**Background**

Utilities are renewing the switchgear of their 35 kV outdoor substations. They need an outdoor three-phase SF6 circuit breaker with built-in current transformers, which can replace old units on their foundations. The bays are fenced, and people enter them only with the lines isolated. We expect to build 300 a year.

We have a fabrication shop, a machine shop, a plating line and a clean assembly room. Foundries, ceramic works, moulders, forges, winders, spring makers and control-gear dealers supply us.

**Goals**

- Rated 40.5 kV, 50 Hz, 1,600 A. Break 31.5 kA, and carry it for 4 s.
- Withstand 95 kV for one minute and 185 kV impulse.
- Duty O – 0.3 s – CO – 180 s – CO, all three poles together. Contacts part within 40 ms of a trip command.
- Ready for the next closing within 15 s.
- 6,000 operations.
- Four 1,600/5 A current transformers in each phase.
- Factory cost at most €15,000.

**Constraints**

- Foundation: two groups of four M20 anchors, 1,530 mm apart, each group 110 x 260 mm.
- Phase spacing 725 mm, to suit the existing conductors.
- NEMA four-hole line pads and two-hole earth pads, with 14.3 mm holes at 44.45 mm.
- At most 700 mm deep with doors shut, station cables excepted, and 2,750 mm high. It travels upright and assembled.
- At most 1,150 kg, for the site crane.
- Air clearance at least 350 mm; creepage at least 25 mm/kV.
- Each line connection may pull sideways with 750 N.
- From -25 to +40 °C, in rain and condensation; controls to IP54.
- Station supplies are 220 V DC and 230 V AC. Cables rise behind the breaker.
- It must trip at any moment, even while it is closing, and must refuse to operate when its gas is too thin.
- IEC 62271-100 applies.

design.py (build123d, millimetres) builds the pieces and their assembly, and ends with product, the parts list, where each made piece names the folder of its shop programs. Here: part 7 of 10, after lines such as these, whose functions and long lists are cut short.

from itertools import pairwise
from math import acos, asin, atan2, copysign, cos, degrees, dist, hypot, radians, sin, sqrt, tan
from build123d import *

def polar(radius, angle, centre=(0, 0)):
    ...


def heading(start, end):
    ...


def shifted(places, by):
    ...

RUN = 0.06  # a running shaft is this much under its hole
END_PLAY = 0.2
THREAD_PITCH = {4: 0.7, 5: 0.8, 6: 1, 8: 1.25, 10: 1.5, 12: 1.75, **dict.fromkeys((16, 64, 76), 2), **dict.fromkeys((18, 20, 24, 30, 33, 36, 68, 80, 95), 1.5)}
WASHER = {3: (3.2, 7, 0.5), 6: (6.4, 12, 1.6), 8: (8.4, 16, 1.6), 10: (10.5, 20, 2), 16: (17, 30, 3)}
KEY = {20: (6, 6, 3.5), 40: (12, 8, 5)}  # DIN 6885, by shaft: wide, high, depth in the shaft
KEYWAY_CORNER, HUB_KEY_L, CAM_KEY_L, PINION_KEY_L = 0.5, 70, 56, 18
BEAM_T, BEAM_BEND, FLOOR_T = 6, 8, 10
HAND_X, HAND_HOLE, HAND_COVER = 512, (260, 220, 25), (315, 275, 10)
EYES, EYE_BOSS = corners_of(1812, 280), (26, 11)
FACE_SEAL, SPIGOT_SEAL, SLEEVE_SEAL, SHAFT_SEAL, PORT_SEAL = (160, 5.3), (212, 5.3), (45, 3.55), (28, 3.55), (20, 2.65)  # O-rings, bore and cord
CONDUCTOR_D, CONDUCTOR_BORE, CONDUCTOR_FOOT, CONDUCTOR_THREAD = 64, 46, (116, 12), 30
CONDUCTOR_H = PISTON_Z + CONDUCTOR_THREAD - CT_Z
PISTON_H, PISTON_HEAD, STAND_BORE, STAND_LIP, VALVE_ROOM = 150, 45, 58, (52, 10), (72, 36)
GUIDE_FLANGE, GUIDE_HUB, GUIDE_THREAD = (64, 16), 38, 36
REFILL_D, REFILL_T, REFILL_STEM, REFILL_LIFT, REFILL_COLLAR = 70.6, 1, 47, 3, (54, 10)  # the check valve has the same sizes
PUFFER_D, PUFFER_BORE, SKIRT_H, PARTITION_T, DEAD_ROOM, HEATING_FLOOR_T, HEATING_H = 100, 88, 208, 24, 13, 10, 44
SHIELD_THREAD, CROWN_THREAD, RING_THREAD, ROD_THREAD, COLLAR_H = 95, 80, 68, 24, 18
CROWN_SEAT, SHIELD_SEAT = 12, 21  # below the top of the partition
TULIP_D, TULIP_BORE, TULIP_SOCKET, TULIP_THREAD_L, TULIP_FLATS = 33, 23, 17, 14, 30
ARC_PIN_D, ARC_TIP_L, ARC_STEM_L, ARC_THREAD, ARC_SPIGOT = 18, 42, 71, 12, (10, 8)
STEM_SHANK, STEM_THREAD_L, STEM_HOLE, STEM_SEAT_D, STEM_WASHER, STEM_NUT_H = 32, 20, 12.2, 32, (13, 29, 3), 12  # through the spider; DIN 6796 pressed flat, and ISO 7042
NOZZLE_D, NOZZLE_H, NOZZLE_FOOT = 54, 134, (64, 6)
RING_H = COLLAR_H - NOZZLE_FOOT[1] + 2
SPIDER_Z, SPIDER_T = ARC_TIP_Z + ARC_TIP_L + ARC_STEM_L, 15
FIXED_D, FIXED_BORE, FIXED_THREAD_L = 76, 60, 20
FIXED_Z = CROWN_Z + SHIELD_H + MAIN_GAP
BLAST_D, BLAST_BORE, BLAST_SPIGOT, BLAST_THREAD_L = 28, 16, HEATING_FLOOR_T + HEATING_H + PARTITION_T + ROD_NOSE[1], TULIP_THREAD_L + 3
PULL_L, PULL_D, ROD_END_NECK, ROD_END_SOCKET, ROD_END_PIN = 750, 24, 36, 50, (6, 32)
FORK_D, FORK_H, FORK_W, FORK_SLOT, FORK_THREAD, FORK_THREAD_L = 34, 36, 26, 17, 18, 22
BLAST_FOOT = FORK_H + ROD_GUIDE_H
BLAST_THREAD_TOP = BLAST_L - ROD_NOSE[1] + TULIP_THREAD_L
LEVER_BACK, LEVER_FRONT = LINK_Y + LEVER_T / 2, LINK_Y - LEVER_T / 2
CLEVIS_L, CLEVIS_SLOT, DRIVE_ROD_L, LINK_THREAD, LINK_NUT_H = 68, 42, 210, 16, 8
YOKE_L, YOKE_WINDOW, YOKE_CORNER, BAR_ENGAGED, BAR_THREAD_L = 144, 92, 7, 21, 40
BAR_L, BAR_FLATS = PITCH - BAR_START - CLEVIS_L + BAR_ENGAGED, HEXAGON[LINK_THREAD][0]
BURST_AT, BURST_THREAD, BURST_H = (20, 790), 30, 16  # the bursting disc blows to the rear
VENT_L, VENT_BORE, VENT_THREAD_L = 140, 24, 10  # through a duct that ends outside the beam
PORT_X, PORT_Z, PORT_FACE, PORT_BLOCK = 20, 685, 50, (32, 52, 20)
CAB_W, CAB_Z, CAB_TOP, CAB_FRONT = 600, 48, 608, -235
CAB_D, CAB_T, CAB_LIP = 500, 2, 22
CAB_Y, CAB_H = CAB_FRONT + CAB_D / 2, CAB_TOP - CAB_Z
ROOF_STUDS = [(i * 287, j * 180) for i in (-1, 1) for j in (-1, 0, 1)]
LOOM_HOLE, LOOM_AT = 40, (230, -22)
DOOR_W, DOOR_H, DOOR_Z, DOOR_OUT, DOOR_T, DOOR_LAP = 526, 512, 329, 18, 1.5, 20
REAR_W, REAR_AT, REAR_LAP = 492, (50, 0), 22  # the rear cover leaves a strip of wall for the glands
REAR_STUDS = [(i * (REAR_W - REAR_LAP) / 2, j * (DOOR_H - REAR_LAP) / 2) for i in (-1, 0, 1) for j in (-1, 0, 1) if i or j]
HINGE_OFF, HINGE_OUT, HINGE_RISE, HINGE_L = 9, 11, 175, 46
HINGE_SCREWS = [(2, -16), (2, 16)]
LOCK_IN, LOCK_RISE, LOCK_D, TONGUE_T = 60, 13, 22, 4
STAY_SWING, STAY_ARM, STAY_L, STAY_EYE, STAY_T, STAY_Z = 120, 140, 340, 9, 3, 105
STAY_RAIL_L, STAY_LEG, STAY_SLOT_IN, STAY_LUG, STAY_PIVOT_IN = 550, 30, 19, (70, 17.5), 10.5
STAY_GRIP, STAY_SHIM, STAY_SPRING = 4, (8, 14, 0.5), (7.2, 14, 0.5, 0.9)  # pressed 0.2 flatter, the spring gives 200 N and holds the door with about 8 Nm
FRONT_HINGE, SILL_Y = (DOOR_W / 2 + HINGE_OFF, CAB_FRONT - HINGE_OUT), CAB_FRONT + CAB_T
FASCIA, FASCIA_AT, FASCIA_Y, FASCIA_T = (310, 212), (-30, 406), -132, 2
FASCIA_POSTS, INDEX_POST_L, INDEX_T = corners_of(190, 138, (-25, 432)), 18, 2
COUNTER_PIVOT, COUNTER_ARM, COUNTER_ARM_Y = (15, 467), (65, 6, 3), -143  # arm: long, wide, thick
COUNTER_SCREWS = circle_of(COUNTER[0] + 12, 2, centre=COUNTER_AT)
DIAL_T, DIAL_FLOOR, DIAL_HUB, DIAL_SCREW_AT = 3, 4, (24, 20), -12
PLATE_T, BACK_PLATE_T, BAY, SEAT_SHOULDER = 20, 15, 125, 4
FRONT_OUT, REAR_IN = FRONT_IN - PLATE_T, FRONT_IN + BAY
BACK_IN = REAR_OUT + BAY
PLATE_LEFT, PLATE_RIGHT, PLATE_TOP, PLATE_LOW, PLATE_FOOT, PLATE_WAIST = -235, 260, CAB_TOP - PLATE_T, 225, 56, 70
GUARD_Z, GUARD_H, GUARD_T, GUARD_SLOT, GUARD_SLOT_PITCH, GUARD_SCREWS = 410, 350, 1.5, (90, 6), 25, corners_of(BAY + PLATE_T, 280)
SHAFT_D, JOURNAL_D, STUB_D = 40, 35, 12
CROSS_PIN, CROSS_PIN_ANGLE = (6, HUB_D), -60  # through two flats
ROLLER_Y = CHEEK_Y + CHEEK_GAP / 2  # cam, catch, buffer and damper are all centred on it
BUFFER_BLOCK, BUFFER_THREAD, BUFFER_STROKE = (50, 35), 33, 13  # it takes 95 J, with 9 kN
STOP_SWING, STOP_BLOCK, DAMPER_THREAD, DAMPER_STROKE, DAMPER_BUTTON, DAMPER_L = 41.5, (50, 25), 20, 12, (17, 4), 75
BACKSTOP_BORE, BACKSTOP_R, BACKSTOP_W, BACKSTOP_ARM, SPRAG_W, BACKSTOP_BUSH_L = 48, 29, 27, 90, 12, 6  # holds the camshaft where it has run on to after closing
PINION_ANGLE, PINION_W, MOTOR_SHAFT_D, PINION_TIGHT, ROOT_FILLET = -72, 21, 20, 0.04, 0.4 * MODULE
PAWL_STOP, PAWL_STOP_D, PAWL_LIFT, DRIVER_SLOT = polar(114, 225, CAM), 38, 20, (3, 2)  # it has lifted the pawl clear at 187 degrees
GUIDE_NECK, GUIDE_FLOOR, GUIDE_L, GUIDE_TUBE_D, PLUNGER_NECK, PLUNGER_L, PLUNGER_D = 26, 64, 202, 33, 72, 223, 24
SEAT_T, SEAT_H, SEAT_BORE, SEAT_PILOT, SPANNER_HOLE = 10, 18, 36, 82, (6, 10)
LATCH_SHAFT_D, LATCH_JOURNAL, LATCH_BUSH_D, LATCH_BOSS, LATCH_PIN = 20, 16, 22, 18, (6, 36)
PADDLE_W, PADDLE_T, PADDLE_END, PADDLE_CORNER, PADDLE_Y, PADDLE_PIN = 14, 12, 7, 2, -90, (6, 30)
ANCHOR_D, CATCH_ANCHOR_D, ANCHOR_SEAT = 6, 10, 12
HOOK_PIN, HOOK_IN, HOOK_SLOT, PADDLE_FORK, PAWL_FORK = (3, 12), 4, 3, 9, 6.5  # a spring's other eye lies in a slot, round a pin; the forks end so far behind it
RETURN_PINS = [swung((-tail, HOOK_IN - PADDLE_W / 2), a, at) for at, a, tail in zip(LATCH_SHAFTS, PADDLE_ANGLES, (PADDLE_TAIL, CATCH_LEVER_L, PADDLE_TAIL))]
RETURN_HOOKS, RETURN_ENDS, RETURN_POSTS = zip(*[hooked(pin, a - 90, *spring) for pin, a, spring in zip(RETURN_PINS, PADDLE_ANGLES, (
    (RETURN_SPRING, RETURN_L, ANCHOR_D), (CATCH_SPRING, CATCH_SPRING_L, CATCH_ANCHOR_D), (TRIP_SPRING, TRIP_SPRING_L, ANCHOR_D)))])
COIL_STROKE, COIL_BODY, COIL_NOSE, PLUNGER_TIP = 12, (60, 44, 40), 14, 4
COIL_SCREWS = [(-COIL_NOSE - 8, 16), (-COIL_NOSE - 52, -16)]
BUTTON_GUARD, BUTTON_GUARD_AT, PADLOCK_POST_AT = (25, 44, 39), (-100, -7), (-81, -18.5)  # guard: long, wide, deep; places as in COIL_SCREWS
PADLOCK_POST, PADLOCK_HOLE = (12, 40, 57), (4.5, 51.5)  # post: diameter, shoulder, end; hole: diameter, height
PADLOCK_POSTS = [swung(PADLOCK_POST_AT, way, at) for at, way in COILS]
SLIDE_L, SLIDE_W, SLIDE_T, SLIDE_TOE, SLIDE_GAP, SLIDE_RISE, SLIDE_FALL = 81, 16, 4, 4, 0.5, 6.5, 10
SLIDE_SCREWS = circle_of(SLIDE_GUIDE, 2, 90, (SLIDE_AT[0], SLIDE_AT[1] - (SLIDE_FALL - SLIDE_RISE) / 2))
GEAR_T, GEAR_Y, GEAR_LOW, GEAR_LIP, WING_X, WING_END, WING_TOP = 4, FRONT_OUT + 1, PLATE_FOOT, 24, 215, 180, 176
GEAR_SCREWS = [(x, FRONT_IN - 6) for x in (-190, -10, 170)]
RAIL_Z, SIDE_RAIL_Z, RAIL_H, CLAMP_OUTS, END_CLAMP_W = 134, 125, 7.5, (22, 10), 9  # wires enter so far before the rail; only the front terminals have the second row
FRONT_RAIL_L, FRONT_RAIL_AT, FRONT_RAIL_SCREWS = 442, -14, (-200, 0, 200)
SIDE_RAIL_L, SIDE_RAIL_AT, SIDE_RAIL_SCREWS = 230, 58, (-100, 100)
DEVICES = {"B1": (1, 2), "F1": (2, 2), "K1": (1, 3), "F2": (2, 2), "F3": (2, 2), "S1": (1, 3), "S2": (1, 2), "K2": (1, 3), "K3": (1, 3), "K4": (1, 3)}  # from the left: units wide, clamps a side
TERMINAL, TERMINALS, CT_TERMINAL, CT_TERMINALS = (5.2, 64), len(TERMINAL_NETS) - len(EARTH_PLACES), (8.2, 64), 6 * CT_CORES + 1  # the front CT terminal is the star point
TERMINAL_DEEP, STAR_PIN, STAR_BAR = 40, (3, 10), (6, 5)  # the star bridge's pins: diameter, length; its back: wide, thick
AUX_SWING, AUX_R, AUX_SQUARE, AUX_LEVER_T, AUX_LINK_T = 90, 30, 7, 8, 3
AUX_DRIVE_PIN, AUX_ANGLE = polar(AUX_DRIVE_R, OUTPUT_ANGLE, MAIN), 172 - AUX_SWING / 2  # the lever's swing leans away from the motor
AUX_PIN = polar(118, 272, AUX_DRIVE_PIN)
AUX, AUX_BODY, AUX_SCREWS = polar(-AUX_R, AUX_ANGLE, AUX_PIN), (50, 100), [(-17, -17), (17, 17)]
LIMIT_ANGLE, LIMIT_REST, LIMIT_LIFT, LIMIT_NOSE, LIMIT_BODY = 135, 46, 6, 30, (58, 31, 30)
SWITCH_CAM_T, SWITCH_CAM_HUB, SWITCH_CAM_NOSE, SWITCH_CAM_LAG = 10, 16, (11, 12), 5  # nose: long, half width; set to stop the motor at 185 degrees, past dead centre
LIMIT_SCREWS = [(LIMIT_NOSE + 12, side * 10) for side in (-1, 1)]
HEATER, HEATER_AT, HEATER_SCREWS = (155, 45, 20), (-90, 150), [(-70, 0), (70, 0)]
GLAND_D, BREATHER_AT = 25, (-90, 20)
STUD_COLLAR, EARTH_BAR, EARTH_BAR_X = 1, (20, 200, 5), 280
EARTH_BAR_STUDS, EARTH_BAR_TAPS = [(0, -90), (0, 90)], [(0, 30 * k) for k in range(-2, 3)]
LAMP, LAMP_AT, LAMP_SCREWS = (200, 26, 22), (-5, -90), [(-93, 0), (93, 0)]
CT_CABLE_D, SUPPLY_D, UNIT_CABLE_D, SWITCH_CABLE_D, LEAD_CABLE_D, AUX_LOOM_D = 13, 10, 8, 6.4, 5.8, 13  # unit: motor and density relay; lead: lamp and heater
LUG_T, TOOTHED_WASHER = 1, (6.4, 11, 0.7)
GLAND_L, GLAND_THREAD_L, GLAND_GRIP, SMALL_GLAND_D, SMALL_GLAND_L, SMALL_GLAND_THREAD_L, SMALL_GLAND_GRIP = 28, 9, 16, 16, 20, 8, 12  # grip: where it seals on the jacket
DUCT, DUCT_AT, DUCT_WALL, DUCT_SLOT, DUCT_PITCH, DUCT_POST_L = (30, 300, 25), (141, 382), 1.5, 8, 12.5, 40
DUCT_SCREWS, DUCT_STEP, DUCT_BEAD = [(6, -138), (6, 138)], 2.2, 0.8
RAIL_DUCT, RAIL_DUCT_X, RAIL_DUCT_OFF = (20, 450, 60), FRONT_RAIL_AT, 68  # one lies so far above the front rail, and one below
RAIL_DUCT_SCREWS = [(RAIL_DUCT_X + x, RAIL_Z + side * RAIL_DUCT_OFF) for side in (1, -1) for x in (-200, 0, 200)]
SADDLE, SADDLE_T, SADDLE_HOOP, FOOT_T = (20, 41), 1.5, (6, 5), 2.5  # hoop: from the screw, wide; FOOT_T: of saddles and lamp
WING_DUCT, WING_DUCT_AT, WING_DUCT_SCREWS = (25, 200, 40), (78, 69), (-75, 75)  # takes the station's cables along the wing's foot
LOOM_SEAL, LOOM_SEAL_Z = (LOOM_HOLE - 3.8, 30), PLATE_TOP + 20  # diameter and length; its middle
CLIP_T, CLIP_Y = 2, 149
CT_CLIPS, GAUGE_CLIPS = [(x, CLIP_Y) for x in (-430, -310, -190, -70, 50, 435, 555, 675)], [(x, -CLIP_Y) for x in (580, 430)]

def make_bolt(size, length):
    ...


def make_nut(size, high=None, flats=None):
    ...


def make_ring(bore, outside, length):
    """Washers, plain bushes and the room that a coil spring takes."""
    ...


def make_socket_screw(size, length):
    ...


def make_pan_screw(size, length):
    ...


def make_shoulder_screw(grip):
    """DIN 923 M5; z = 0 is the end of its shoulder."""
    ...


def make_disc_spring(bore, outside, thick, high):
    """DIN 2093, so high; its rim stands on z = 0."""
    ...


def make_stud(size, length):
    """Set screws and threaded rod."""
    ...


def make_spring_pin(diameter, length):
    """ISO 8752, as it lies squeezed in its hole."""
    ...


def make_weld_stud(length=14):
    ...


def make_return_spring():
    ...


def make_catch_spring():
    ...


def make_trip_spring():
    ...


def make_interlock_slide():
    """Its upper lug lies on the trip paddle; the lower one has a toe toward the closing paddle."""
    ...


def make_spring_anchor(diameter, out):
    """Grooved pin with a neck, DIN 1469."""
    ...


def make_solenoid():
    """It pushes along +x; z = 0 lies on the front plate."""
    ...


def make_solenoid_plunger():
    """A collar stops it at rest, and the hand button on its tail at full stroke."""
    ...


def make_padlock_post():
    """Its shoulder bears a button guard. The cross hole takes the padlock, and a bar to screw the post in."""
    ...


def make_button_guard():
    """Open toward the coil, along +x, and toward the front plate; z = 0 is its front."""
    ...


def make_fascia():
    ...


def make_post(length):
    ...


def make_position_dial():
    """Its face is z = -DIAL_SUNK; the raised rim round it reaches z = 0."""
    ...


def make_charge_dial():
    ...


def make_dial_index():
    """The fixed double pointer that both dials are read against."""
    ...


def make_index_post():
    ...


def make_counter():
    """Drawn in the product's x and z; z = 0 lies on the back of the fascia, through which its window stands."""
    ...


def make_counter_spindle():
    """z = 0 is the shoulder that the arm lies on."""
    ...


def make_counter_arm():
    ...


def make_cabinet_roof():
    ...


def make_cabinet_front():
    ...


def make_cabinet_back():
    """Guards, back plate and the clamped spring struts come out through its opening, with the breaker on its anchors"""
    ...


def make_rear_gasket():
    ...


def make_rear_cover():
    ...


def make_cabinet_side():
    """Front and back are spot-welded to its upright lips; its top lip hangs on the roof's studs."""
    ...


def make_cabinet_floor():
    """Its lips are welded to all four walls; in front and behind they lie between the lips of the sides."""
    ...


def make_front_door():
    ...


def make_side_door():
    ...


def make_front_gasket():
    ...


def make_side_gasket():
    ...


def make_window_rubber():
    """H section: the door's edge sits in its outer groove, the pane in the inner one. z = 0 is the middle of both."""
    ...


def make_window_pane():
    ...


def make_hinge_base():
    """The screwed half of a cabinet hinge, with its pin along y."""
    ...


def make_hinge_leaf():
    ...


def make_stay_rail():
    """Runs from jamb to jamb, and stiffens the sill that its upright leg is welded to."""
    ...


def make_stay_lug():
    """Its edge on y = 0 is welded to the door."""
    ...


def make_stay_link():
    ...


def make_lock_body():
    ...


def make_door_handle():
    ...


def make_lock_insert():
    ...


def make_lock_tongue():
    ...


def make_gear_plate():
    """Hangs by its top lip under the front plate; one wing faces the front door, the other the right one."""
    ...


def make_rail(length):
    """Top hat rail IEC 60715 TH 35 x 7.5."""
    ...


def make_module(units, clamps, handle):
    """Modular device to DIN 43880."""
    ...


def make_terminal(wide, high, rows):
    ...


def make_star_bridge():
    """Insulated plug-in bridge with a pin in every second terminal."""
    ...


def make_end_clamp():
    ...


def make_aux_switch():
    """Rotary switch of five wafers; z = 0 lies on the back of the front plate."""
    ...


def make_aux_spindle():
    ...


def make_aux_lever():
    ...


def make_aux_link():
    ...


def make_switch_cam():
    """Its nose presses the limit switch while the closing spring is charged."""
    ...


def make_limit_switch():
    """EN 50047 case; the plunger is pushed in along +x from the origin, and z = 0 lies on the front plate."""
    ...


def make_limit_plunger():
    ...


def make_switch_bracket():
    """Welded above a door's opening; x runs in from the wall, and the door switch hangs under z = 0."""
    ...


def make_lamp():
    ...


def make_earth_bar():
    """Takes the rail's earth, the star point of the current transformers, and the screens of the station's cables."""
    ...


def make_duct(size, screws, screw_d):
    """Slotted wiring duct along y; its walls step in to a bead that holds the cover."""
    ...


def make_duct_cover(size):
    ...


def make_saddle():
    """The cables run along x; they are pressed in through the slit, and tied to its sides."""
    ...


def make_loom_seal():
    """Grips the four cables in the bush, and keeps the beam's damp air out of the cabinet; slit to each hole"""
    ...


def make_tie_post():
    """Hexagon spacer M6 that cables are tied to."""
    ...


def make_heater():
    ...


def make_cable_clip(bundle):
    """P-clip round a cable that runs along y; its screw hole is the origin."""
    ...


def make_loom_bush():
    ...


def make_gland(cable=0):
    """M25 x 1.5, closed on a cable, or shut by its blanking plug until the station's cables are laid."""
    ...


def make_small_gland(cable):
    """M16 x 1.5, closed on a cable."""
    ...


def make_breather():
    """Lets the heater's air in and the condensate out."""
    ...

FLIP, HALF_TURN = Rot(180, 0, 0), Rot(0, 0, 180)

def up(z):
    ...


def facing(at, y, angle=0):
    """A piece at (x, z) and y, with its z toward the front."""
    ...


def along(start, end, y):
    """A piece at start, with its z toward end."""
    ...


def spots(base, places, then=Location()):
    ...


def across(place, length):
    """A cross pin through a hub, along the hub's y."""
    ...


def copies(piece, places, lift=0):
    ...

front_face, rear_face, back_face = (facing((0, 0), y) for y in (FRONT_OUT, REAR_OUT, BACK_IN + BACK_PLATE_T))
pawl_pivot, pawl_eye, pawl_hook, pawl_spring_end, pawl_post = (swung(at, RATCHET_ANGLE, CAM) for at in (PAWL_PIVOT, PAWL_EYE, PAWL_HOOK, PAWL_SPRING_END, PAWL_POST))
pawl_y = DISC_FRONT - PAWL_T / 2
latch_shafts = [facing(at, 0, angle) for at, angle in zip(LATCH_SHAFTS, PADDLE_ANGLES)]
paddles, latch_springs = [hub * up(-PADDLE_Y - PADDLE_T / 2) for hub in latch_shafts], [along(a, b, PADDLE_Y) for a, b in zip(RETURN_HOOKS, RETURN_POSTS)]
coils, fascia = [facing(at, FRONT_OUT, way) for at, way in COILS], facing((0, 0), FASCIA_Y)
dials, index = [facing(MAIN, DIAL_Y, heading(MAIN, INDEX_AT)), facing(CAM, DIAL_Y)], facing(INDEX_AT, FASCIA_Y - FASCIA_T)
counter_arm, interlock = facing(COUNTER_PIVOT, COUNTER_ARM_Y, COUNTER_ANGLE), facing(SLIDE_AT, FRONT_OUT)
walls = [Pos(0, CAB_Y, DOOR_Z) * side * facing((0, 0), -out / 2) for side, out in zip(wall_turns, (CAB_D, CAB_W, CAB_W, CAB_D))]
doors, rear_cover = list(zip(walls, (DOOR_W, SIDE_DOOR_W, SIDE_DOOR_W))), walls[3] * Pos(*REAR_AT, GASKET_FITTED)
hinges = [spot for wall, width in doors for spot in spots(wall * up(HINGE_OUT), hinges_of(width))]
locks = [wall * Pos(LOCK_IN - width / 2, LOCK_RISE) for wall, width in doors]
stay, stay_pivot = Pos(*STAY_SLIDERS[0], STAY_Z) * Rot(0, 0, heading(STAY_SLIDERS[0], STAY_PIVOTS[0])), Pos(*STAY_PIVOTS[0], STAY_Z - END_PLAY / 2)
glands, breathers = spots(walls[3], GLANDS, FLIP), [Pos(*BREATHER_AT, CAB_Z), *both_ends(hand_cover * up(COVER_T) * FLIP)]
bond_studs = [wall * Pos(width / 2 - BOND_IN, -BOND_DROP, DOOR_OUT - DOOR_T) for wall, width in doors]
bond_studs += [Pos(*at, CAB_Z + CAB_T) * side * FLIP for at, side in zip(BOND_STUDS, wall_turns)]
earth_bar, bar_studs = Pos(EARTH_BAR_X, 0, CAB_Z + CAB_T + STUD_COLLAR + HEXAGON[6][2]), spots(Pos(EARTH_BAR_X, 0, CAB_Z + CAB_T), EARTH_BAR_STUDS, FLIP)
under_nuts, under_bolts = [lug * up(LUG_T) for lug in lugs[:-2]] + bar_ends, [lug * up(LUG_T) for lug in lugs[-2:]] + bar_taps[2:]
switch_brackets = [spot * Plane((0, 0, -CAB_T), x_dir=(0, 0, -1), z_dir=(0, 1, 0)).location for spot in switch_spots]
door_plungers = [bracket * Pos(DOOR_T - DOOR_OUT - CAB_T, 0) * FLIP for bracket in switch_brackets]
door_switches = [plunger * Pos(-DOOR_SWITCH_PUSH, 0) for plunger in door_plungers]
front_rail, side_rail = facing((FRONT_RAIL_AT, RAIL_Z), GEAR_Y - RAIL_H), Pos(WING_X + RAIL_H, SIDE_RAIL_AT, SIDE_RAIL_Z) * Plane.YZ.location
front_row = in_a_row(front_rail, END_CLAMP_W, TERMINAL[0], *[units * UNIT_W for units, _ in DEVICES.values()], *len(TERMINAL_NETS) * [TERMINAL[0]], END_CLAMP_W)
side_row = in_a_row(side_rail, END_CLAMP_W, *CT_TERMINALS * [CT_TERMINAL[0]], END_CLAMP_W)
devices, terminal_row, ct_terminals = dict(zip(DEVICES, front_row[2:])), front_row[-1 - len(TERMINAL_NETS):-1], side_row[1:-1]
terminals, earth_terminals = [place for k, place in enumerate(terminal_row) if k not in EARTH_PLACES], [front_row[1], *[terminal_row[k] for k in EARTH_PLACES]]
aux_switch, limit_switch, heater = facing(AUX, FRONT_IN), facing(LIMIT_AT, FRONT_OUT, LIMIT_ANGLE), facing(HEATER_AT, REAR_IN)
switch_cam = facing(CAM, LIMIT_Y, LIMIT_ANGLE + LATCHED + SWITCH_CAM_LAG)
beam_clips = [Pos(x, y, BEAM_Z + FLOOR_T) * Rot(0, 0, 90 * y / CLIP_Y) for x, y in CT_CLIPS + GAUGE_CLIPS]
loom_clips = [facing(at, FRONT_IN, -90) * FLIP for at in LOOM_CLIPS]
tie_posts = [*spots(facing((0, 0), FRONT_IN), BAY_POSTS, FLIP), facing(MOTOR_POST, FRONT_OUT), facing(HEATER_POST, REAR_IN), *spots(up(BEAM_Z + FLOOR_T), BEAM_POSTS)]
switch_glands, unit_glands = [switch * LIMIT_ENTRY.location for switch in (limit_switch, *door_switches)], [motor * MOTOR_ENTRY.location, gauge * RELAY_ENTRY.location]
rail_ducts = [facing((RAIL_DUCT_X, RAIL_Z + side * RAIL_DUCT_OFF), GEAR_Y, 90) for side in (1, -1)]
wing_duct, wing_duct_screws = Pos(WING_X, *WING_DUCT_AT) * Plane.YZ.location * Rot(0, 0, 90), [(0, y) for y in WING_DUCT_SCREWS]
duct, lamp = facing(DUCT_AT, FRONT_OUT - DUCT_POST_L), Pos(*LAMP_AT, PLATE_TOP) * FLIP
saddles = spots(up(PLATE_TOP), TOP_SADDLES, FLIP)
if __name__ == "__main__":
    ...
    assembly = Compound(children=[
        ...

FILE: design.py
        *copies(make_spring_pin(*PADDLE_PIN), [across(hub * up(-PADDLE_Y), PADDLE_PIN[1]) for hub in latch_shafts]),  # Paddle pin
        interlock * up(END_PLAY / 2) * make_interlock_slide(),  # Interlock slide-1
        *copies(make_shoulder_screw(SLIDE_T), spots(front_face, SLIDE_SCREWS)),  # Slide screw
        *copies(make_spring_anchor(ANCHOR_D, FRONT_OUT - PADDLE_Y), spots(front_face, RETURN_POSTS[::2])),  # Anchor pin
        facing(RETURN_POSTS[1], FRONT_OUT) * make_spring_anchor(CATCH_ANCHOR_D, FRONT_OUT - PADDLE_Y),  # Catch anchor-1
        *copies(make_return_spring(), [latch_springs[0], along(pawl_hook, pawl_post, pawl_y)]),  # Return spring
        latch_springs[1] * make_catch_spring(),  # Catch spring-1
        latch_springs[2] * make_trip_spring(),  # Trip spring-1
        *copies(make_spring_pin(*HOOK_PIN), [*[facing(at, PADDLE_Y) for at in RETURN_PINS], facing(pawl_eye, pawl_y)], -HOOK_PIN[1] / 2),  # Hook pin
        *copies(make_solenoid(), coils),  # Solenoid
        *copies(make_solenoid_plunger(), [coil * up(COIL_BODY[2] / 2) * Rot(0, 90, 0) for coil in coils]),  # Solenoid plunger
        *copies(make_socket_screw(5, 50), [spot for coil in coils for spot in spots(coil, COIL_SCREWS)], COIL_BODY[2]),  # Solenoid screw
        *copies(make_padlock_post(), spots(front_face, PADLOCK_POSTS)),  # Padlock post
        *copies(make_button_guard(), [coil * Pos(*BUTTON_GUARD_AT, PADLOCK_POST[1] + GUARD_T) for coil in coils]),  # Button guard
        *copies(make_nut(8), spots(front_face, PADLOCK_POSTS), PADLOCK_POST[1] + GUARD_T),  # Padlock nut

        fascia * make_fascia(),  # Fascia-1
        *copies(make_post(FRONT_OUT - FASCIA_Y), spots(front_face, FASCIA_POSTS)),  # Fascia post
        *copies(make_pan_screw(5, 10), spots(fascia, FASCIA_POSTS), FASCIA_T),  # Fascia screw
        dials[0] * make_position_dial(),  # Position dial-1
        dials[1] * make_charge_dial(),  # Charge dial-1
        *copies(make_stud(5, 6), [hub * Pos(0, RUN / 2 - STUB_D / 2 - 6) * Rot(90, 0, 0) for hub in (*[dial * up(DIAL_SCREW_AT) for dial in dials], switch_cam)]),  # Set screw
        index * make_index_post(),  # Index post-1
        index * up(INDEX_POST_L) * make_dial_index(),  # Dial index-1
        *copies(make_pan_screw(4, 8), [index * up(-FASCIA_T) * FLIP, index * up(INDEX_POST_L + INDEX_T)]),  # Index screw
        fascia * make_counter(),  # Counter-1
        counter_arm * make_counter_spindle(),  # Counter spindle-1
        counter_arm * make_counter_arm(),  # Counter arm-1
        counter_arm * up(COUNTER_ARM[2]) * make_ring(*WASHER[3]),  # Counter washer-1
        counter_arm * up(COUNTER_ARM[2] + WASHER[3][2]) * make_pan_screw(3, 6),  # Counter arm screw-1
        *copies(make_pan_screw(3, 8), spots(fascia, COUNTER_SCREWS), FASCIA_T),  # Counter screw

        Pos(0, CAB_Y, CAB_TOP + CAB_T) * make_cabinet_roof(),  # Cabinet roof-1
        *copies(make_weld_stud(), spots(Pos(0, CAB_Y, CAB_TOP), ROOF_STUDS)),  # Roof stud
        *copies(make_nut(6), spots(Pos(0, CAB_Y, CAB_TOP - CAB_T), ROOF_STUDS, FLIP * Rot(0, 0, 90))),  # Roof nut
        walls[0] * make_cabinet_front(),  # Cabinet front-1
        *copies(make_cabinet_side(), walls[1:3]),  # Cabinet side
        walls[3] * make_cabinet_back(),  # Cabinet back-1
        *copies(make_weld_stud(), spots(walls[3], shifted(REAR_STUDS, REAR_AT), FLIP)),  # Cover stud
        walls[3] * Pos(*REAR_AT) * make_rear_gasket(),  # Rear gasket-1
        rear_cover * make_rear_cover(),  # Rear cover-1
        *copies(make_nut(6), spots(rear_cover, REAR_STUDS), CAB_T),  # Cover nut
        Pos(0, CAB_Y, CAB_Z) * make_cabinet_floor(),  # Cabinet floor-1
        walls[0] * up(DOOR_OUT) * make_front_door(),  # Front door-1
        *copies(make_side_door(), walls[1:3], DOOR_OUT),  # Side door
        walls[0] * make_front_gasket(),  # Front gasket-1
        *copies(make_side_gasket(), walls[1:3]),  # Side gasket
        walls[0] * up(DOOR_OUT - DOOR_T / 2) * make_window_rubber(),  # Window rubber-1
        walls[0] * up(DOOR_OUT - DOOR_T / 2) * make_window_pane(),  # Window pane-1
        *copies(make_hinge_base(), hinges),  # Hinge base
        *copies(make_hinge_leaf(), hinges),  # Hinge leaf
        *copies(make_pan_screw(4, 8), [spot for hinge in hinges for spot in spots(hinge * up(-HINGE_OUT - CAB_T), HINGE_SCREWS, FLIP)]),  # Hinge screw
        Pos(0, SILL_Y, STAY_Z) * make_stay_rail(),  # Stay rail-1
        stay_pivot * Pos(0, -STAY_PIVOT_IN, -STAY_T) * make_stay_lug(),  # Stay lug-1
        stay * make_stay_link(),  # Stay link-1
        stay_pivot * make_shoulder_screw(STAY_T),  # Stay pivot-1
        stay * FLIP * make_shoulder_screw(STAY_GRIP),  # Stay slider-1
        stay * FLIP * up(STAY_T) * make_ring(*STAY_SHIM),  # Stay shim-1
        stay * FLIP * up(STAY_T + STAY_SHIM[2]) * make_disc_spring(*STAY_SPRING),  # Stay spring-1
        *copies(make_nut(5, 2.5, 8), [stay_pivot * FLIP, stay], STAY_T),  # Stay nut
        *copies(make_lock_body(), locks),  # Lock body
        *copies(make_nut(LOCK_D, 5, 27), locks, DOOR_OUT - DOOR_T - 5),  # Lock nut
        locks[0] * make_door_handle(),  # Door handle-1
        *copies(make_lock_insert(), locks[1:]),  # Lock insert
        *copies(make_lock_tongue(), locks, -CAB_T - TONGUE_T),  # Lock tongue
        *copies(make_pan_screw(5, 10), [lock * up(-CAB_T - TONGUE_T) * FLIP for lock in locks]),  # Tongue screw
        *copies(make_gland(SUPPLY_D), [gland * FLIP for gland in glands[:2]]),  # Supply gland
        *copies(make_gland(), [gland * FLIP for gland in glands[2:]]),  # Gland
        *copies(make_breather(), [breather * FLIP for breather in breathers]),  # Breather
        *copies(make_nut(GLAND_D, 4, 30), glands + breathers, CAB_T),  # Gland nut
        *copies(make_weld_stud(), bond_studs),  # Earth stud
        *copies(make_weld_stud(20), bar_studs),  # Bar stud
        earth_bar * make_earth_bar(),  # Earth bar-1
        *copies(make_ring(*TOOTHED_WASHER), under_nuts + under_bolts),  # Toothed washer
        *copies(make_nut(6), under_nuts, TOOTHED_WASHER[2]),  # Earth nut
        *copies(make_nut(6), spots(earth_bar, EARTH_BAR_STUDS, FLIP)),  # Bar nut
        *copies(make_bolt(6, 10), under_bolts, TOOTHED_WASHER[2]),  # Earth bolt

        make_gear_plate(),  # Gear plate-1
        *copies(make_pan_screw(5, 12), spots(up(PLATE_LOW - GEAR_T), GEAR_SCREWS, FLIP)),  # Gear plate screw
        front_rail * make_rail(FRONT_RAIL_L),  # Front rail-1
        side_rail * make_rail(SIDE_RAIL_L),  # Side rail-1
        *copies(make_pan_screw(4, 6), [front_rail * Pos(x, 0) for x in FRONT_RAIL_SCREWS] + [side_rail * Pos(x, 0) for x in SIDE_RAIL_SCREWS], 1 - RAIL_H),  # Rail screw
        *copies(make_end_clamp(), [front_row[0], front_row[-1], side_row[0], side_row[-1]]),  # End clamp

        devices["B1"] * make_module(*DEVICES["B1"], "knob"),  # Thermostat-1
        *copies(make_module(*DEVICES["F1"], "toggle"), [devices[tag] for tag in ("F1", "F2", "F3")]),  # Miniature breaker
        devices["K1"] * make_module(*DEVICES["K1"], "flag"),  # Contactor-1
        devices["K2"] * make_module(*DEVICES["K2"], "flag"),  # Antipumping relay-1
        devices["K3"] * make_module(*DEVICES["K3"], "flag"),  # Lockout relay-1
        devices["K4"] * make_module(*DEVICES["K4"], "flag"),  # Charge relay-1
        devices["S1"] * make_module(*DEVICES["S1"], "knob"),  # Selector switch-1
        devices["S2"] * make_module(*DEVICES["S2"], "toggle"),  # Control switch-1
        *copies(make_terminal(*TERMINAL, 2), terminals),  # Terminal block
        *copies(make_terminal(*TERMINAL, 2), earth_terminals),  # Earth terminal
        *copies(make_terminal(*CT_TERMINAL, 1), ct_terminals),  # CT terminal block
        side_rail * up(TERMINAL_DEEP) * make_star_bridge(),  # Star bridge-1
        aux_switch * make_aux_switch(),  # Auxiliary switch-1
        aux_switch * Rot(0, 0, AUX_ANGLE) * make_aux_spindle(),  # Auxiliary spindle-1
        *copies(make_socket_screw(5, 30), spots(aux_switch, AUX_SCREWS), PLATE_T),  # Auxiliary switch screw
        facing(AUX, LEVER_FRONT + AUX_LEVER_T, AUX_ANGLE) * make_aux_lever(),  # Aux lever-1
        facing(AUX, LEVER_FRONT) * make_pan_screw(4, 8),  # Aux lever screw-1
        facing(AUX_PIN, LEVER_FRONT - END_PLAY / 2, heading(AUX_PIN, AUX_DRIVE_PIN)) * make_aux_link(),  # Aux link-1
        *copies(make_shoulder_screw(AUX_LINK_T), [facing(at, LEVER_FRONT) for at in (AUX_DRIVE_PIN, AUX_PIN)]),  # Shoulder screw
        switch_cam * up(-SWITCH_CAM_T / 2) * make_switch_cam(),  # Switch cam-1
        *copies(make_switch_bracket(), switch_brackets),  # Switch bracket
        *copies(make_limit_switch(), [limit_switch, *door_switches]),  # Limit switch
        *copies(make_limit_plunger(), [limit_switch, *door_plungers], LIMIT_BODY[2] / 2),  # Limit plunger
        *copies(make_pan_screw(4, 35), [spot for switch in (limit_switch, *door_switches) for spot in spots(switch, LIMIT_SCREWS)], LIMIT_BODY[2]),  # Limit switch screw
        heater * make_heater(),  # Heater-1
        *copies(make_pan_screw(5, 12), spots(heater, HEATER_SCREWS), 3),  # Heater screw
        Pos(*LOOM_AT, PLATE_TOP) * make_loom_bush(),  # Loom bush-1
        Pos(*LOOM_AT, LOOM_SEAL_Z) * make_loom_seal(),  # Loom seal-1
        *copies(make_small_gland(SWITCH_CABLE_D), switch_glands),  # Switch gland
        *copies(make_small_gland(UNIT_CABLE_D), unit_glands),  # Unit gland
        *copies(make_tie_post(), [post * Rot(0, 0, 90) for post in tie_posts]),  # Tie post
        *copies(make_cable_clip(AUX_LOOM_D), loom_clips),  # Loom clip
        *copies(make_cable_clip(CT_CABLE_D), beam_clips[:len(CT_CLIPS)]),  # Cable clip
        *copies(make_cable_clip(UNIT_CABLE_D), beam_clips[len(CT_CLIPS):]),  # Gauge cable clip
        *copies(make_bolt(6, 10), beam_clips + loom_clips, CLIP_T),  # Clip bolt
        *copies(make_post(DUCT_POST_L), spots(duct, DUCT_SCREWS), -DUCT_POST_L),  # Duct post
        duct * make_duct(DUCT, DUCT_SCREWS, 5),  # Duct-1
        *copies(make_pan_screw(5, 10), spots(duct, DUCT_SCREWS), DUCT_WALL),  # Duct screw
        duct * make_duct_cover(DUCT),  # Duct cover-1
        *copies(make_duct(RAIL_DUCT, [(0, x - RAIL_DUCT_X) for x, _ in RAIL_DUCT_SCREWS[:3]], 4), rail_ducts),  # Rail duct
        *copies(make_pan_screw(4, 6), spots(facing((0, 0), GEAR_Y), RAIL_DUCT_SCREWS) + spots(wing_duct, wing_duct_screws), DUCT_WALL),  # Rail duct screw
        *copies(make_duct_cover(RAIL_DUCT), rail_ducts),  # Rail duct cover
        wing_duct * make_duct(WING_DUCT, wing_duct_screws, 4),  # Wing duct-1
        wing_duct * make_duct_cover(WING_DUCT),  # Wing duct cover-1
        *copies(make_saddle(), saddles),  # Wire saddle
        lamp * make_lamp(),  # Lamp-1
        *copies(make_pan_screw(4, 8), saddles + spots(lamp, LAMP_SCREWS), FOOT_T),  # Foot screw
    ])

    # ======== Words for the product's lists
    UP, DOWN, FRONT, REAR, LEFT, RIGHT = (0, 0, 1), (0, 0, -1), (0, -1, 0), (0, 1, 0), (-1, 0, 0), (1, 0, 0)
    ZINC, STAINLESS, RED, CAST_GREY, SILVER = "zinc steel", "stainless steel", "#e22a22 paint", "#66686f paint", "silver"
    PHASES, CAPS = ("A", "B", "C"), ("Yellow cap-1", "Green cap-1", "Red cap-1")
    CRANKS = ("Outer crank-1", "Bell crank-1", "Outer crank-2")
    PADDLES, LATCH_SPRINGS = ("Closing paddle-1", "Catch lever-1", "Trip paddle-1"), ("Return spring-1", "Catch spring-1", "Trip spring-1")
    DOORS, LEAVES, GASKETS = ("front", "left", "right"), ("Front door-1", "Side door-1", "Side door-2"), ("Front gasket-1", "Side gasket-1", "Side gasket-2")
    GRIPS, STRUTS = ("Door handle-1", "Lock insert-1", "Lock insert-2"), ("closing", "opening")

    def run(name, count, block=0, skip=0):
        """The names of a block of count copies."""
        return [f"{name}-{skip + block * count + k + 1}" for k in range(count)]

    def nth(k, *names):
        return [f"{name}-{k + 1}" for name in names]

    def point(at, y=0):
        return [at[0], y, at[1]]

    def outward(place, way=1):
        return [round(way * v, 6) for v in place.z_axis.direction]

    def toward(angle):
        return point(polar(1, angle))

    def thread(male, d, pitch, start, end, at=(0, 0)):
        return {"male": male, "d": d, "pitch": pitch, "from": [*at, start], "to": [*at, end]}

    def link_thread(start, end):
        return {"male": False, "d": LINK_THREAD, "pitch": THREAD_PITCH[LINK_THREAD], "from": [start, 0, 0], "to": [end, 0, 0]}

    def gland_thread(entry, d=SMALL_GLAND_D, long=SMALL_GLAND_THREAD_L):
        return {"male": False, "d": d, "pitch": 1.5, "from": entry.origin, "to": entry.offset(-long).origin}

    def made(material, finish, *names, **more):
        return {name: {"folder": name.lower().replace(" ", "_"), "material": material, "finish": finish, **more} for name in names}

    def bought(what, *names, **more):
        return {name: {"bought": what, **more} for name in names}

    def put(names, way=None, travel=0, **more):
        return {"put": [names] if isinstance(names, str) else list(names), **({"from": way, "travel": travel} if way else {}), **more}

    def in_turn(names, way, travel):
        return [put(name, way, travel) for name in names]

    def hung_door(k):
        return put(f"@{DOORS[k]} door", path=[walls[k].x_axis.direction * 20, walls[k].z_axis.direction * 60])

    def by_front_doorway(names, place, out):
        x, y, _ = (place * up(out)).position
        return put(names, path=[place.z_axis.direction * out, [0, CAB_Y - CAB_D / 2 + 35 - y, 0], [-x / 3, 0, 0], [0, -100, 0]])

    def by_rear_opening(names, place, *moves):
        x, y, _ = sum(map(Vector, moves), place.position)
        return put(names, path=[*moves, [CAB_W / 2 - 24 - x, 0, 0], [0, BACK_IN - 15 - y, 0], [-115, 0, 0], [0, 100, 0]])

    def by_hand_hole(name, x, z):
        """Through the nearer hand hole, along the beam's front wall, and into the linkage."""
        return put(name, path=[[0, -43, 0], [(HAND_X if x > 0 else -HAND_X) - x, 0, 0], [0, 0, PORT_Z - z], [0, 90, 0], [0, 0, -120]])

    def group(name, *steps):
        return {"group": name, "steps": list(steps)}

    def hinge(name, on, at, y=0, axis=FRONT, moves=None, **more):
        return {"name": name, "type": "hinge", "on": on, "moves": moves or name, "at": point(at, y), "axis": axis, **more}

    def slide(name, on, at, axis, span, **more):
        return {"name": name, "type": "slide", "on": on, "moves": name, "at": at, "axis": axis, "range": span, **more}

    def pinned(first, second, at, y=0):
        return {"between": [first, second], "at": point(at, y), "axis": FRONT}

    RELAY = "SF6 density relay, dial 100, IP65, alarm 0.42 MPa, lockout 0.40 MPa, contacts 220 V DC"
    MOTOR = "self-locking worm gear motor 220 V DC 300 W, 100 Nm at 12 rpm, with freewheel and hand hexagon"
    SOLENOID = "push solenoid actuator 220 V DC 440 W short duty, 250 N over 12 mm, with hand button and two 0.75 mm2 leads"
    BUFFER = f"short-stroke oil buffer M33 x 1.5, 155 J over {BUFFER_STROKE} mm, spring return"
    DAMPER = "hydraulic shock absorber M20 x 1.5, 41 J over 12 mm, spring return"
    SMALL_DAMPER = "short hydraulic shock absorber M16 x 1.5, 2 J over 4 mm, spring return, with a stop face"
    STROKE_COUNTER = "mechanical stroke counter, five digits, no reset, spring-return spindle"
    GREEN_YELLOW = "#9ab52a plastic"
    AUX_SWITCH, LIMIT_SWITCH = "rotary auxiliary switch, 5 NO + 5 NC, 90 degrees, 220 V DC 5 A", "roller plunger limit switch EN 50047, 1 NO + 1 NC, carries 10 A, breaks 230 V AC 3 A and 220 V DC 0.3 A"
    HINGE, LOCK = "stainless cabinet hinge 46, 180 degrees", "quarter-turn cabinet lock M22"
    guide_flange = -VALVE_ROOM[1], -VALVE_ROOM[1] - GUIDE_FLANGE[1]
    pieces = {
        **made("mild steel S235", ZINC, "Beam", "Beam floor", "End frame", "Hanger pad", "Leg pad", "Leg foot", "Leg post", "Leg head", "Earth bracket", "Stay link",
               "Rod upstand", "Loom upstand"),
        **made("stainless steel 304", STAINLESS, "Left cover", "Right cover", "Hand hole cover", "Nameplate", "Gauge bezel", "Cabinet roof", "Cabinet front",
               "Cabinet side", "Cabinet back", "Cabinet floor", "Front door", "Side door", "Dial index", "Refill valve", "Switch bracket", "Rear cover",
               "Counter arm", "Stay rail", "Stay lug", "Relief plate", "Valve guide", "Heating sleeve"),
        **made("stainless steel 304", STAINLESS, "Check valve", folder="refill_valve"),
        **made("copper ETP", "copper", "Earth bar"),
        **made("stainless steel 304", STAINLESS, "Pointer spindle", threads=[thread(True, 8, 1.25, -2.5, -20)]),
        **made("aluminium 5052-H32", "#14875a paint", "Position plate"),
        **made("aluminium 5052-H32", RED, "Pointer"),
        **made("aluminium 5052-H32", "#f2c51d paint", "Sling plate"),
        **made("mild steel S235", ZINC, "Eye boss", threads=[thread(False, 10, 1.5, EYE_BOSS[1], -BEAM_T)]),
        **made("aluminium 6061-T6", "aluminium", "Vent duct", threads=[thread(True, BURST_THREAD, 1.5, 0, VENT_THREAD_L + 2)]),
        **made("copper", "copper", "Gas pipe", "Link pipe", "Gauge pipe"),
        **made("brass CW617N", "brass", "Port block", "Port nose", "Valve block"),
        **made("porcelain", "#2b1716 paint", "Porcelain"),
        **made("cement", "#4a4a4a paint", "Cement"),
        **made("aluminium A356", CAST_GREY, "Flange"),
        **made("aluminium A356", "#9da1a7 paint", "Crank box"),
        **made("aluminium A356", SILVER, "Lower terminal", "Upper terminal"),
        **{name: {"folder": "cap", "material": "aluminium A356", "finish": colour}
           for name, colour in (("Yellow cap", "#f0a030 paint"), ("Green cap", "#1c6b52 paint"), ("Red cap", RED))},
        **made("aluminium A356", RED, "Housing foot", "Housing head"),
        **made("aluminium 5083", RED, "Housing sleeve"),
        **made("aluminium 5083", "aluminium", "Earth bridge", "Screen base", "Screen lid", "Screen jacket"),
        **made("aluminium 6061-T6", "aluminium", "Screen liner"),
        **made("aluminium 6101-T6", SILVER, "Conductor foot", "Lead tube"),
        **made("aluminium 6101-T6", SILVER, "Conductor", threads=[thread(True, CONDUCTOR_D, 2, CONDUCTOR_H, CONDUCTOR_H - CONDUCTOR_THREAD - 2)]),
        **made("grain-oriented electrical steel", "steel", "CT core"),
        **made("copper winding", "copper", "CT winding"),
        **made("cast epoxy", "#8a3b26 plastic", "CT block"),
        **made("rubber EPDM", "black rubber", "CT pad", "Rear gasket", "End gasket", "Hand hole gasket", "Gauge gasket", "Winding pad"),
        **made("soda-lime glass", "clear", "Window pane"),
        **made("G10 laminate", "#b9c27a plastic", "Centring disc"),
        **made("pultruded GRP", "#b9c27a plastic", "Pull rod"),
        **made("aluminium 6101-T6", SILVER, "Piston",
               threads=[thread(False, CONDUCTOR_D, 2, 0, CONDUCTOR_THREAD), thread(False, GUIDE_FLANGE[0], 2, *[PISTON_H + z for z in guide_flange])]),
        **made("bronze CuSn12", "bronze", "Guide bush", threads=[thread(True, GUIDE_FLANGE[0], 2, *guide_flange), thread(True, GUIDE_THREAD, 1.5, REFILL_COLLAR[1], 0)]),
        **made("stainless steel 304", STAINLESS, "Valve nut", threads=[thread(False, GUIDE_THREAD, 1.5, 0, REFILL_COLLAR[1])]),
        **made("aluminium 6101-T6", SILVER, "Puffer cylinder", threads=[
            thread(True, SHIELD_THREAD, 1.5, PARTITION_T - CROWN_SEAT, PARTITION_T - SHIELD_SEAT),
            thread(True, CROWN_THREAD, 1.5, PARTITION_T, PARTITION_T - CROWN_SEAT), thread(False, RING_THREAD, 1.5, PARTITION_T + COLLAR_H, PARTITION_T + NOZZLE_FOOT[1])]),
        **made("copper CuCr1Zr", SILVER, "Finger crown", threads=[thread(False, CROWN_THREAD, 1.5, -CROWN_SEAT, 0)]),
        **made("aluminium 6061-T6", "aluminium", "Corona shield", threads=[thread(False, SHIELD_THREAD, 1.5, -SHIELD_SEAT, -CROWN_SEAT)]),
        **made("copper CuCr1Zr", "copper", "Tulip foot", threads=[thread(False, ROD_THREAD, 1.5, 0, TULIP_THREAD_L)]),
        **made("tungsten-copper contact", "copper", "Arcing tip", "Arcing tulip"),
        **made("PTFE", "white plastic", "Nozzle", "Arcing hood", "Rod guide"),
        **made("aluminium 6061-T6", "aluminium", "Nozzle ring", threads=[thread(True, RING_THREAD, 1.5, 0, RING_H)]),
        **made("stainless steel 304", STAINLESS, "Blast rod",
               threads=[thread(True, ROD_THREAD, 1.5, BLAST_THREAD_TOP, BLAST_THREAD_TOP - BLAST_THREAD_L), thread(False, FORK_THREAD, 1.5, 0, FORK_THREAD_L + 3)]),
        **made("steel C45", "blackened steel", "Rod fork", threads=[thread(True, FORK_THREAD, 1.5, BLAST_FOOT + FORK_THREAD_L, BLAST_FOOT)]),
        **made("steel C45", "blackened steel", "Rod end", "Inner crank"),
        **made("alloy steel 42CrMo4", "blackened steel", "Rod pin"),
        **made("copper ETP", SILVER, "Fixed contact", threads=[thread(True, FIXED_D, 2, SPIDER_Z - FIXED_Z, SPIDER_Z - FIXED_Z - FIXED_THREAD_L)]),
        **made("aluminium A356", SILVER, "Contact support", threads=[thread(False, FIXED_D, 2, -FIXED_THREAD_L, 0)]),
        **made("copper CuCr1Zr", "copper", "Arcing stem", threads=[thread(True, ARC_THREAD, 1.75, ARC_STEM_L + STEM_SHANK, ARC_STEM_L + STEM_SHANK - STEM_THREAD_L)]),
        **made("aluminium 6061-T6", "aluminium", "Seal sleeve", "Heating floor", "Position dial", "Charge dial"),
        **made("alloy steel 42CrMo4", "steel", "Pole shaft", threads=[thread(False, 8, 1.25, -LEVER_FRONT - END_PLAY, -LEVER_FRONT - 19)]),
        **made("alloy steel 42CrMo4", "zinc steel", "Link pin", "Main shaft", "Crank pin", "Release shaft", "Catch shaft", "Pawl pin", "Pillar"),
        **made("alloy steel 42CrMo4", "zinc steel", "Pawl stop", threads=[thread(True, 12, 1.75, 0, -18)]),
        **made("steel C45", "zinc steel", "Padlock post", threads=[thread(True, 8, 1.25, -2.5, -16), thread(True, 8, 1.25, PADLOCK_POST[1] + 2.5, PADLOCK_POST[2])]),
        **made("alloy steel 42CrMo4", "blackened steel", "Camshaft", "Roller cheek", "Latch disc", "Charging wheel", "Pinion", "Drive pawl", "Closing latch", "Catch plate", "Half shaft"),
        **made("case-hardening steel 16MnCr5", "blackened steel", "Closing cam", "Cam roller", "Cheek axle", "Backstop ring"),
        **made("steel C45", "zinc steel", "Outer crank", "Bell crank", "Output lever", "Closing crank", "Opening crank",
               "Strut plunger", "Strut plate", "Aux lever", "Switch cam"),
        **made("steel C45", "zinc steel", "Coupling bar", threads=[thread(True, LINK_THREAD, 2, end, end + way * (BAR_THREAD_L - 4)) for end, way in ((0, 1), (BAR_L, -1))]),
        **made("steel C45", "zinc steel", "Clevis", threads=[link_thread(CLEVIS_L, CLEVIS_SLOT)]),
        **made("steel C45", "zinc steel", "Coupling yoke", threads=[link_thread(side * YOKE_L / 2, side * YOKE_WINDOW / 2) for side in (-1, 1)]),
        **made("steel C45", "zinc steel", "Strut guide", threads=[thread(True, SEAT_BORE, 1.5, GUIDE_FLOOR, GUIDE_NECK + 3)]),
        **made("steel C45", "zinc steel", "Adjusting plate", threads=[thread(False, SEAT_BORE, 1.5, 0, SEAT_H)]),
        **made("steel C45", "zinc steel", "Buffer block", threads=[{"male": False, "d": BUFFER_THREAD, "pitch": 1.5, "from": [0, BUFFER_BLOCK[1] / 2, REAR_IN - ROLLER_Y],
                                                                    "to": [0, -BUFFER_BLOCK[1] / 2, REAR_IN - ROLLER_Y]}]),
        **made("steel C45", "zinc steel", "Stop block", threads=[{"male": False, "d": DAMPER_THREAD, "pitch": 1.5, "from": [0, STOP_BLOCK[1] / 2, REAR_IN - ROLLER_Y],
                                                                  "to": [0, -STOP_BLOCK[1] / 2, REAR_IN - ROLLER_Y]}]),
        **made("structural steel S355", "zinc steel", "Bearing retainer", "End washer", "Pillar spacer", "Closing paddle", "Catch lever", "Trip paddle",
               "Interlock slide", "Damper bracket"),
        **made("structural steel S355", "dark grey paint", "Top plate", "Rear plate", "Back plate", "Back hanger"),
        **made("structural steel S355", "dark grey paint", "Front plate", threads=[thread(False, 12, 1.75, 0, PLATE_T, PAWL_STOP), *[thread(False, 8, 1.25, 0, PLATE_T, at) for at in PADLOCK_POSTS]]),
        **made("steel DC01", "black paint", "Fascia"),
        **made("steel DC01", "zinc steel", "Gear plate", "Aux link", "Bay guard", "Bay floor", "Spring guard", "Button guard"),
        **made("spring steel", "#a8231f paint", "Closing spring"),
        **made("spring steel", "#2a8a4a paint", "Opening spring"),
        **made("spring steel", "blackened steel", "Catch spring", "Trip spring"),
        **made("stainless steel 304", STAINLESS, "Return spring", "Relief spring"),

        **bought("ISO4017 M6x12", "Cover bolt", finish=STAINLESS), **bought("ISO4017 M6x20", "Valve block bolt", finish=STAINLESS),
        **bought("ISO4017 M6x10", "Clip bolt", "Earth bolt"), **bought("ISO4017 M6x30", "Port bolt"), **bought("ISO4017 M8x20", "End bolt"), **bought("ISO4017 M10x35", "Flange bolt", finish=STAINLESS),
        **bought("ISO4017 M10x55", "Housing bolt", finish=STAINLESS), **bought("ISO4017 M6x16", "Bracket bolt"),
        **bought("ISO4017 M12x30", "Pillar bolt"), **bought("ISO4017 M16x40", "Frame bolt"), **bought("ISO4017 M16x60", "Hanger bolt"),
        **bought("ISO7089 M10", "Flange washer", finish=STAINLESS), **bought("ISO7089 M16", "Washer M16"), **bought("ISO7089 M3", "Counter washer", finish=STAINLESS),
        **bought("ISO4032 M6", "Roof nut", "Earth nut", "Bar nut"), **bought("ISO4032 M6", "Cover nut", finish=STAINLESS),
        **bought("ISO4032 M8", "Padlock nut"), **bought("ISO4035 M16", "Rod lock nut"), **bought(f"ROD M16x{DRIVE_ROD_L}", "Drive rod"),
        **bought("left-hand thin nut DIN 439 M16", "Yoke lock nut", material="steel", finish=ZINC, threads=[thread(False, LINK_THREAD, 2, 0, LINK_NUT_H)]),
        **bought("ISO4762 M5x50", "Solenoid screw"), **bought("ISO4762 M6x16", "Bridge screw", "Feed screw"), **bought("ISO4762 M6x35", "Sleeve screw"), **bought("ISO4762 M8x25", "Motor screw"),
        **bought("ISO4762 M8x30", "Conductor screw"), **bought("ISO4762 M8x40", "Support screw"), **bought("ISO4762 M10x20", "Buffer block screw"),
        **bought("ISO4762 M10x30", "Top screw", "Back plate screw"), **bought("ISO10642 M8x25", "Cap screw", finish=STAINLESS), **bought("ISO4026 M5x6", "Set screw", "Lock screw"),
        **bought("ISO7045 M4x8", "Nameplate screw", "Hinge screw", finish=STAINLESS), **bought("ISO7045 M5x10", "Tongue screw", "Guard screw"),
        **bought("ISO7045 M5x10", "Fascia screw", "Duct screw", finish="blackened steel"), **bought("ISO7045 M5x12", "Pointer screw", finish=STAINLESS),
        **bought("ISO7045 M5x16", "Bezel screw", finish=STAINLESS),
        **bought("ISO7045 M4x8", "Aux lever screw", "Foot screw"), **bought("ISO7045 M4x35", "Limit switch screw"), **bought("ISO7045 M5x12", "Gear plate screw", "Heater screw"),
        **bought("ISO7045 M4x6", "Rail screw", "Rail duct screw"), **bought("ISO4762 M5x30", "Auxiliary switch screw"), **bought("ISO4035 M5", "Stay nut", finish=STAINLESS),
        **bought("ISO7045 M3x6", "Counter arm screw", finish=STAINLESS), **bought("ISO7045 M3x8", "Counter screw", finish="blackened steel"),
        **bought("ISO7045 M4x8", "Index screw", finish="blackened steel"), **bought("ISO10642 M4x12", "Screen screw"), **bought("ISO4026 M5x4", "Tulip screw"),
        **{name: {"bought": f"slotted spring pin ISO 8752 {d} x {length}", "material": "spring steel", "finish": "blackened steel"}
           for name, (d, length) in (("Cross pin", CROSS_PIN), ("Latch pin", LATCH_PIN), ("Paddle pin", PADDLE_PIN), ("Hook pin", HOOK_PIN), ("Rod end pin", ROD_END_PIN))},
        **bought("DIN6799 9", "Rod pin clip"), **bought("DIN6799 12", "Link pin clip"),
        **bought("BEARING 6006", "Front bearing inner", "Front bearing outer"), **bought("BEARING 6204", "Rear bearing inner", "Rear bearing outer"),
        **bought("BEARING 6207", "Main bearing inner", "Main bearing outer"), **bought("BEARING 6010", "Wheel bearing inner", "Wheel bearing outer"),
        **{name: {"bought": f"ORING {bore}x{cord}", "material": "rubber EPDM"} for name, (bore, cord) in (
            ("Face seal", FACE_SEAL), ("Housing seal", SPIGOT_SEAL), ("Sleeve seal", SLEEVE_SEAL), ("Shaft seal", SHAFT_SEAL), ("Port seal", PORT_SEAL))},
        **bought("hexagon weld nut DIN 929 M16", "Weld nut", material="mild steel S235", finish=ZINC, threads=[thread(False, 16, 2, 0, 13)]),
        **bought("high-tensile eye bolt M10 to the sizes of DIN 580, grade 8, 1000 kg along its axis, 400 kg at 45 degrees", "Eye bolt", material="steel", finish="zinc steel", threads=[thread(True, 10, 1.5, 0, -17)]),
        **bought("stainless weld stud ISO 13918 M6 x 14", "Roof stud", "Earth stud", "Cover stud", material="stainless steel 304", finish=STAINLESS,
                 threads=[thread(True, 6, 1, -STUD_COLLAR, -14)]),
        **bought("stainless weld stud ISO 13918 M6 x 20", "Bar stud", material="stainless steel 304", finish=STAINLESS, threads=[thread(True, 6, 1, -STUD_COLLAR, -20)]),
        **{name: {"bought": f"parallel key DIN 6885 A {KEY[d][0]} x {KEY[d][1]} x {length}", "material": "steel C45", "finish": "steel"}
           for name, d, length in (("Hub key", SHAFT_D, HUB_KEY_L), ("Cam key", SHAFT_D, CAM_KEY_L), ("Pinion key", MOTOR_SHAFT_D, PINION_KEY_L))},
        **bought("hardened dowel pin ISO 8734 10 x 45", "Dowel", material="steel", finish="steel"),
        **bought("hardened dowel pin ISO 8734 8 x 20", "Hanger pin", material="steel", finish="steel"),
        **bought("stainless dowel pin ISO 8734 8 x 20", "Locating pin", material="stainless steel 420", finish=STAINLESS),
        **bought("grooved pin with neck DIN 1469 10 x 36", "Catch anchor", material="steel", finish="steel"),
        **bought("grooved pin with neck DIN 1469 6 x 36", "Anchor pin", material="steel", finish="steel"),
        **bought("grooved pin with neck DIN 1469 6 x 22", "Pawl anchor", material="steel", finish="steel"),
        **bought("bronze bush ISO 4379 20 x 26 x 20", "Catch bush", material="bronze CuSn12", finish="bronze"),
        **bought("sintered bronze bush ISO 2795 16 x 22 x 20", "Latch bush", material="sintered bronze", finish="bronze"),
        **bought("full complement drawn cup needle roller bearing HN 2016", "Needle bearing", finish="steel", grams=22),
        **bought("cylindrical roller bearing NJ 207, 35 x 72 x 17", "Cam bearing inner", "Cam bearing outer", material="steel", finish="steel"),

        **bought("sprag freewheel cage 40 x 48 x 12, 280 Nm, 560 Nm peak", "Sprag cage", finish="steel", grams=35),
        **bought(f"bronze bush 40 x 48 x {BACKSTOP_BUSH_L}", "Backstop bush", material="bronze CuSn12", finish="bronze"),
        **bought("bronze bush ISO 4379 25 x 32 x 50", "Wheel bush", material="bronze CuSn12", finish="bronze"),
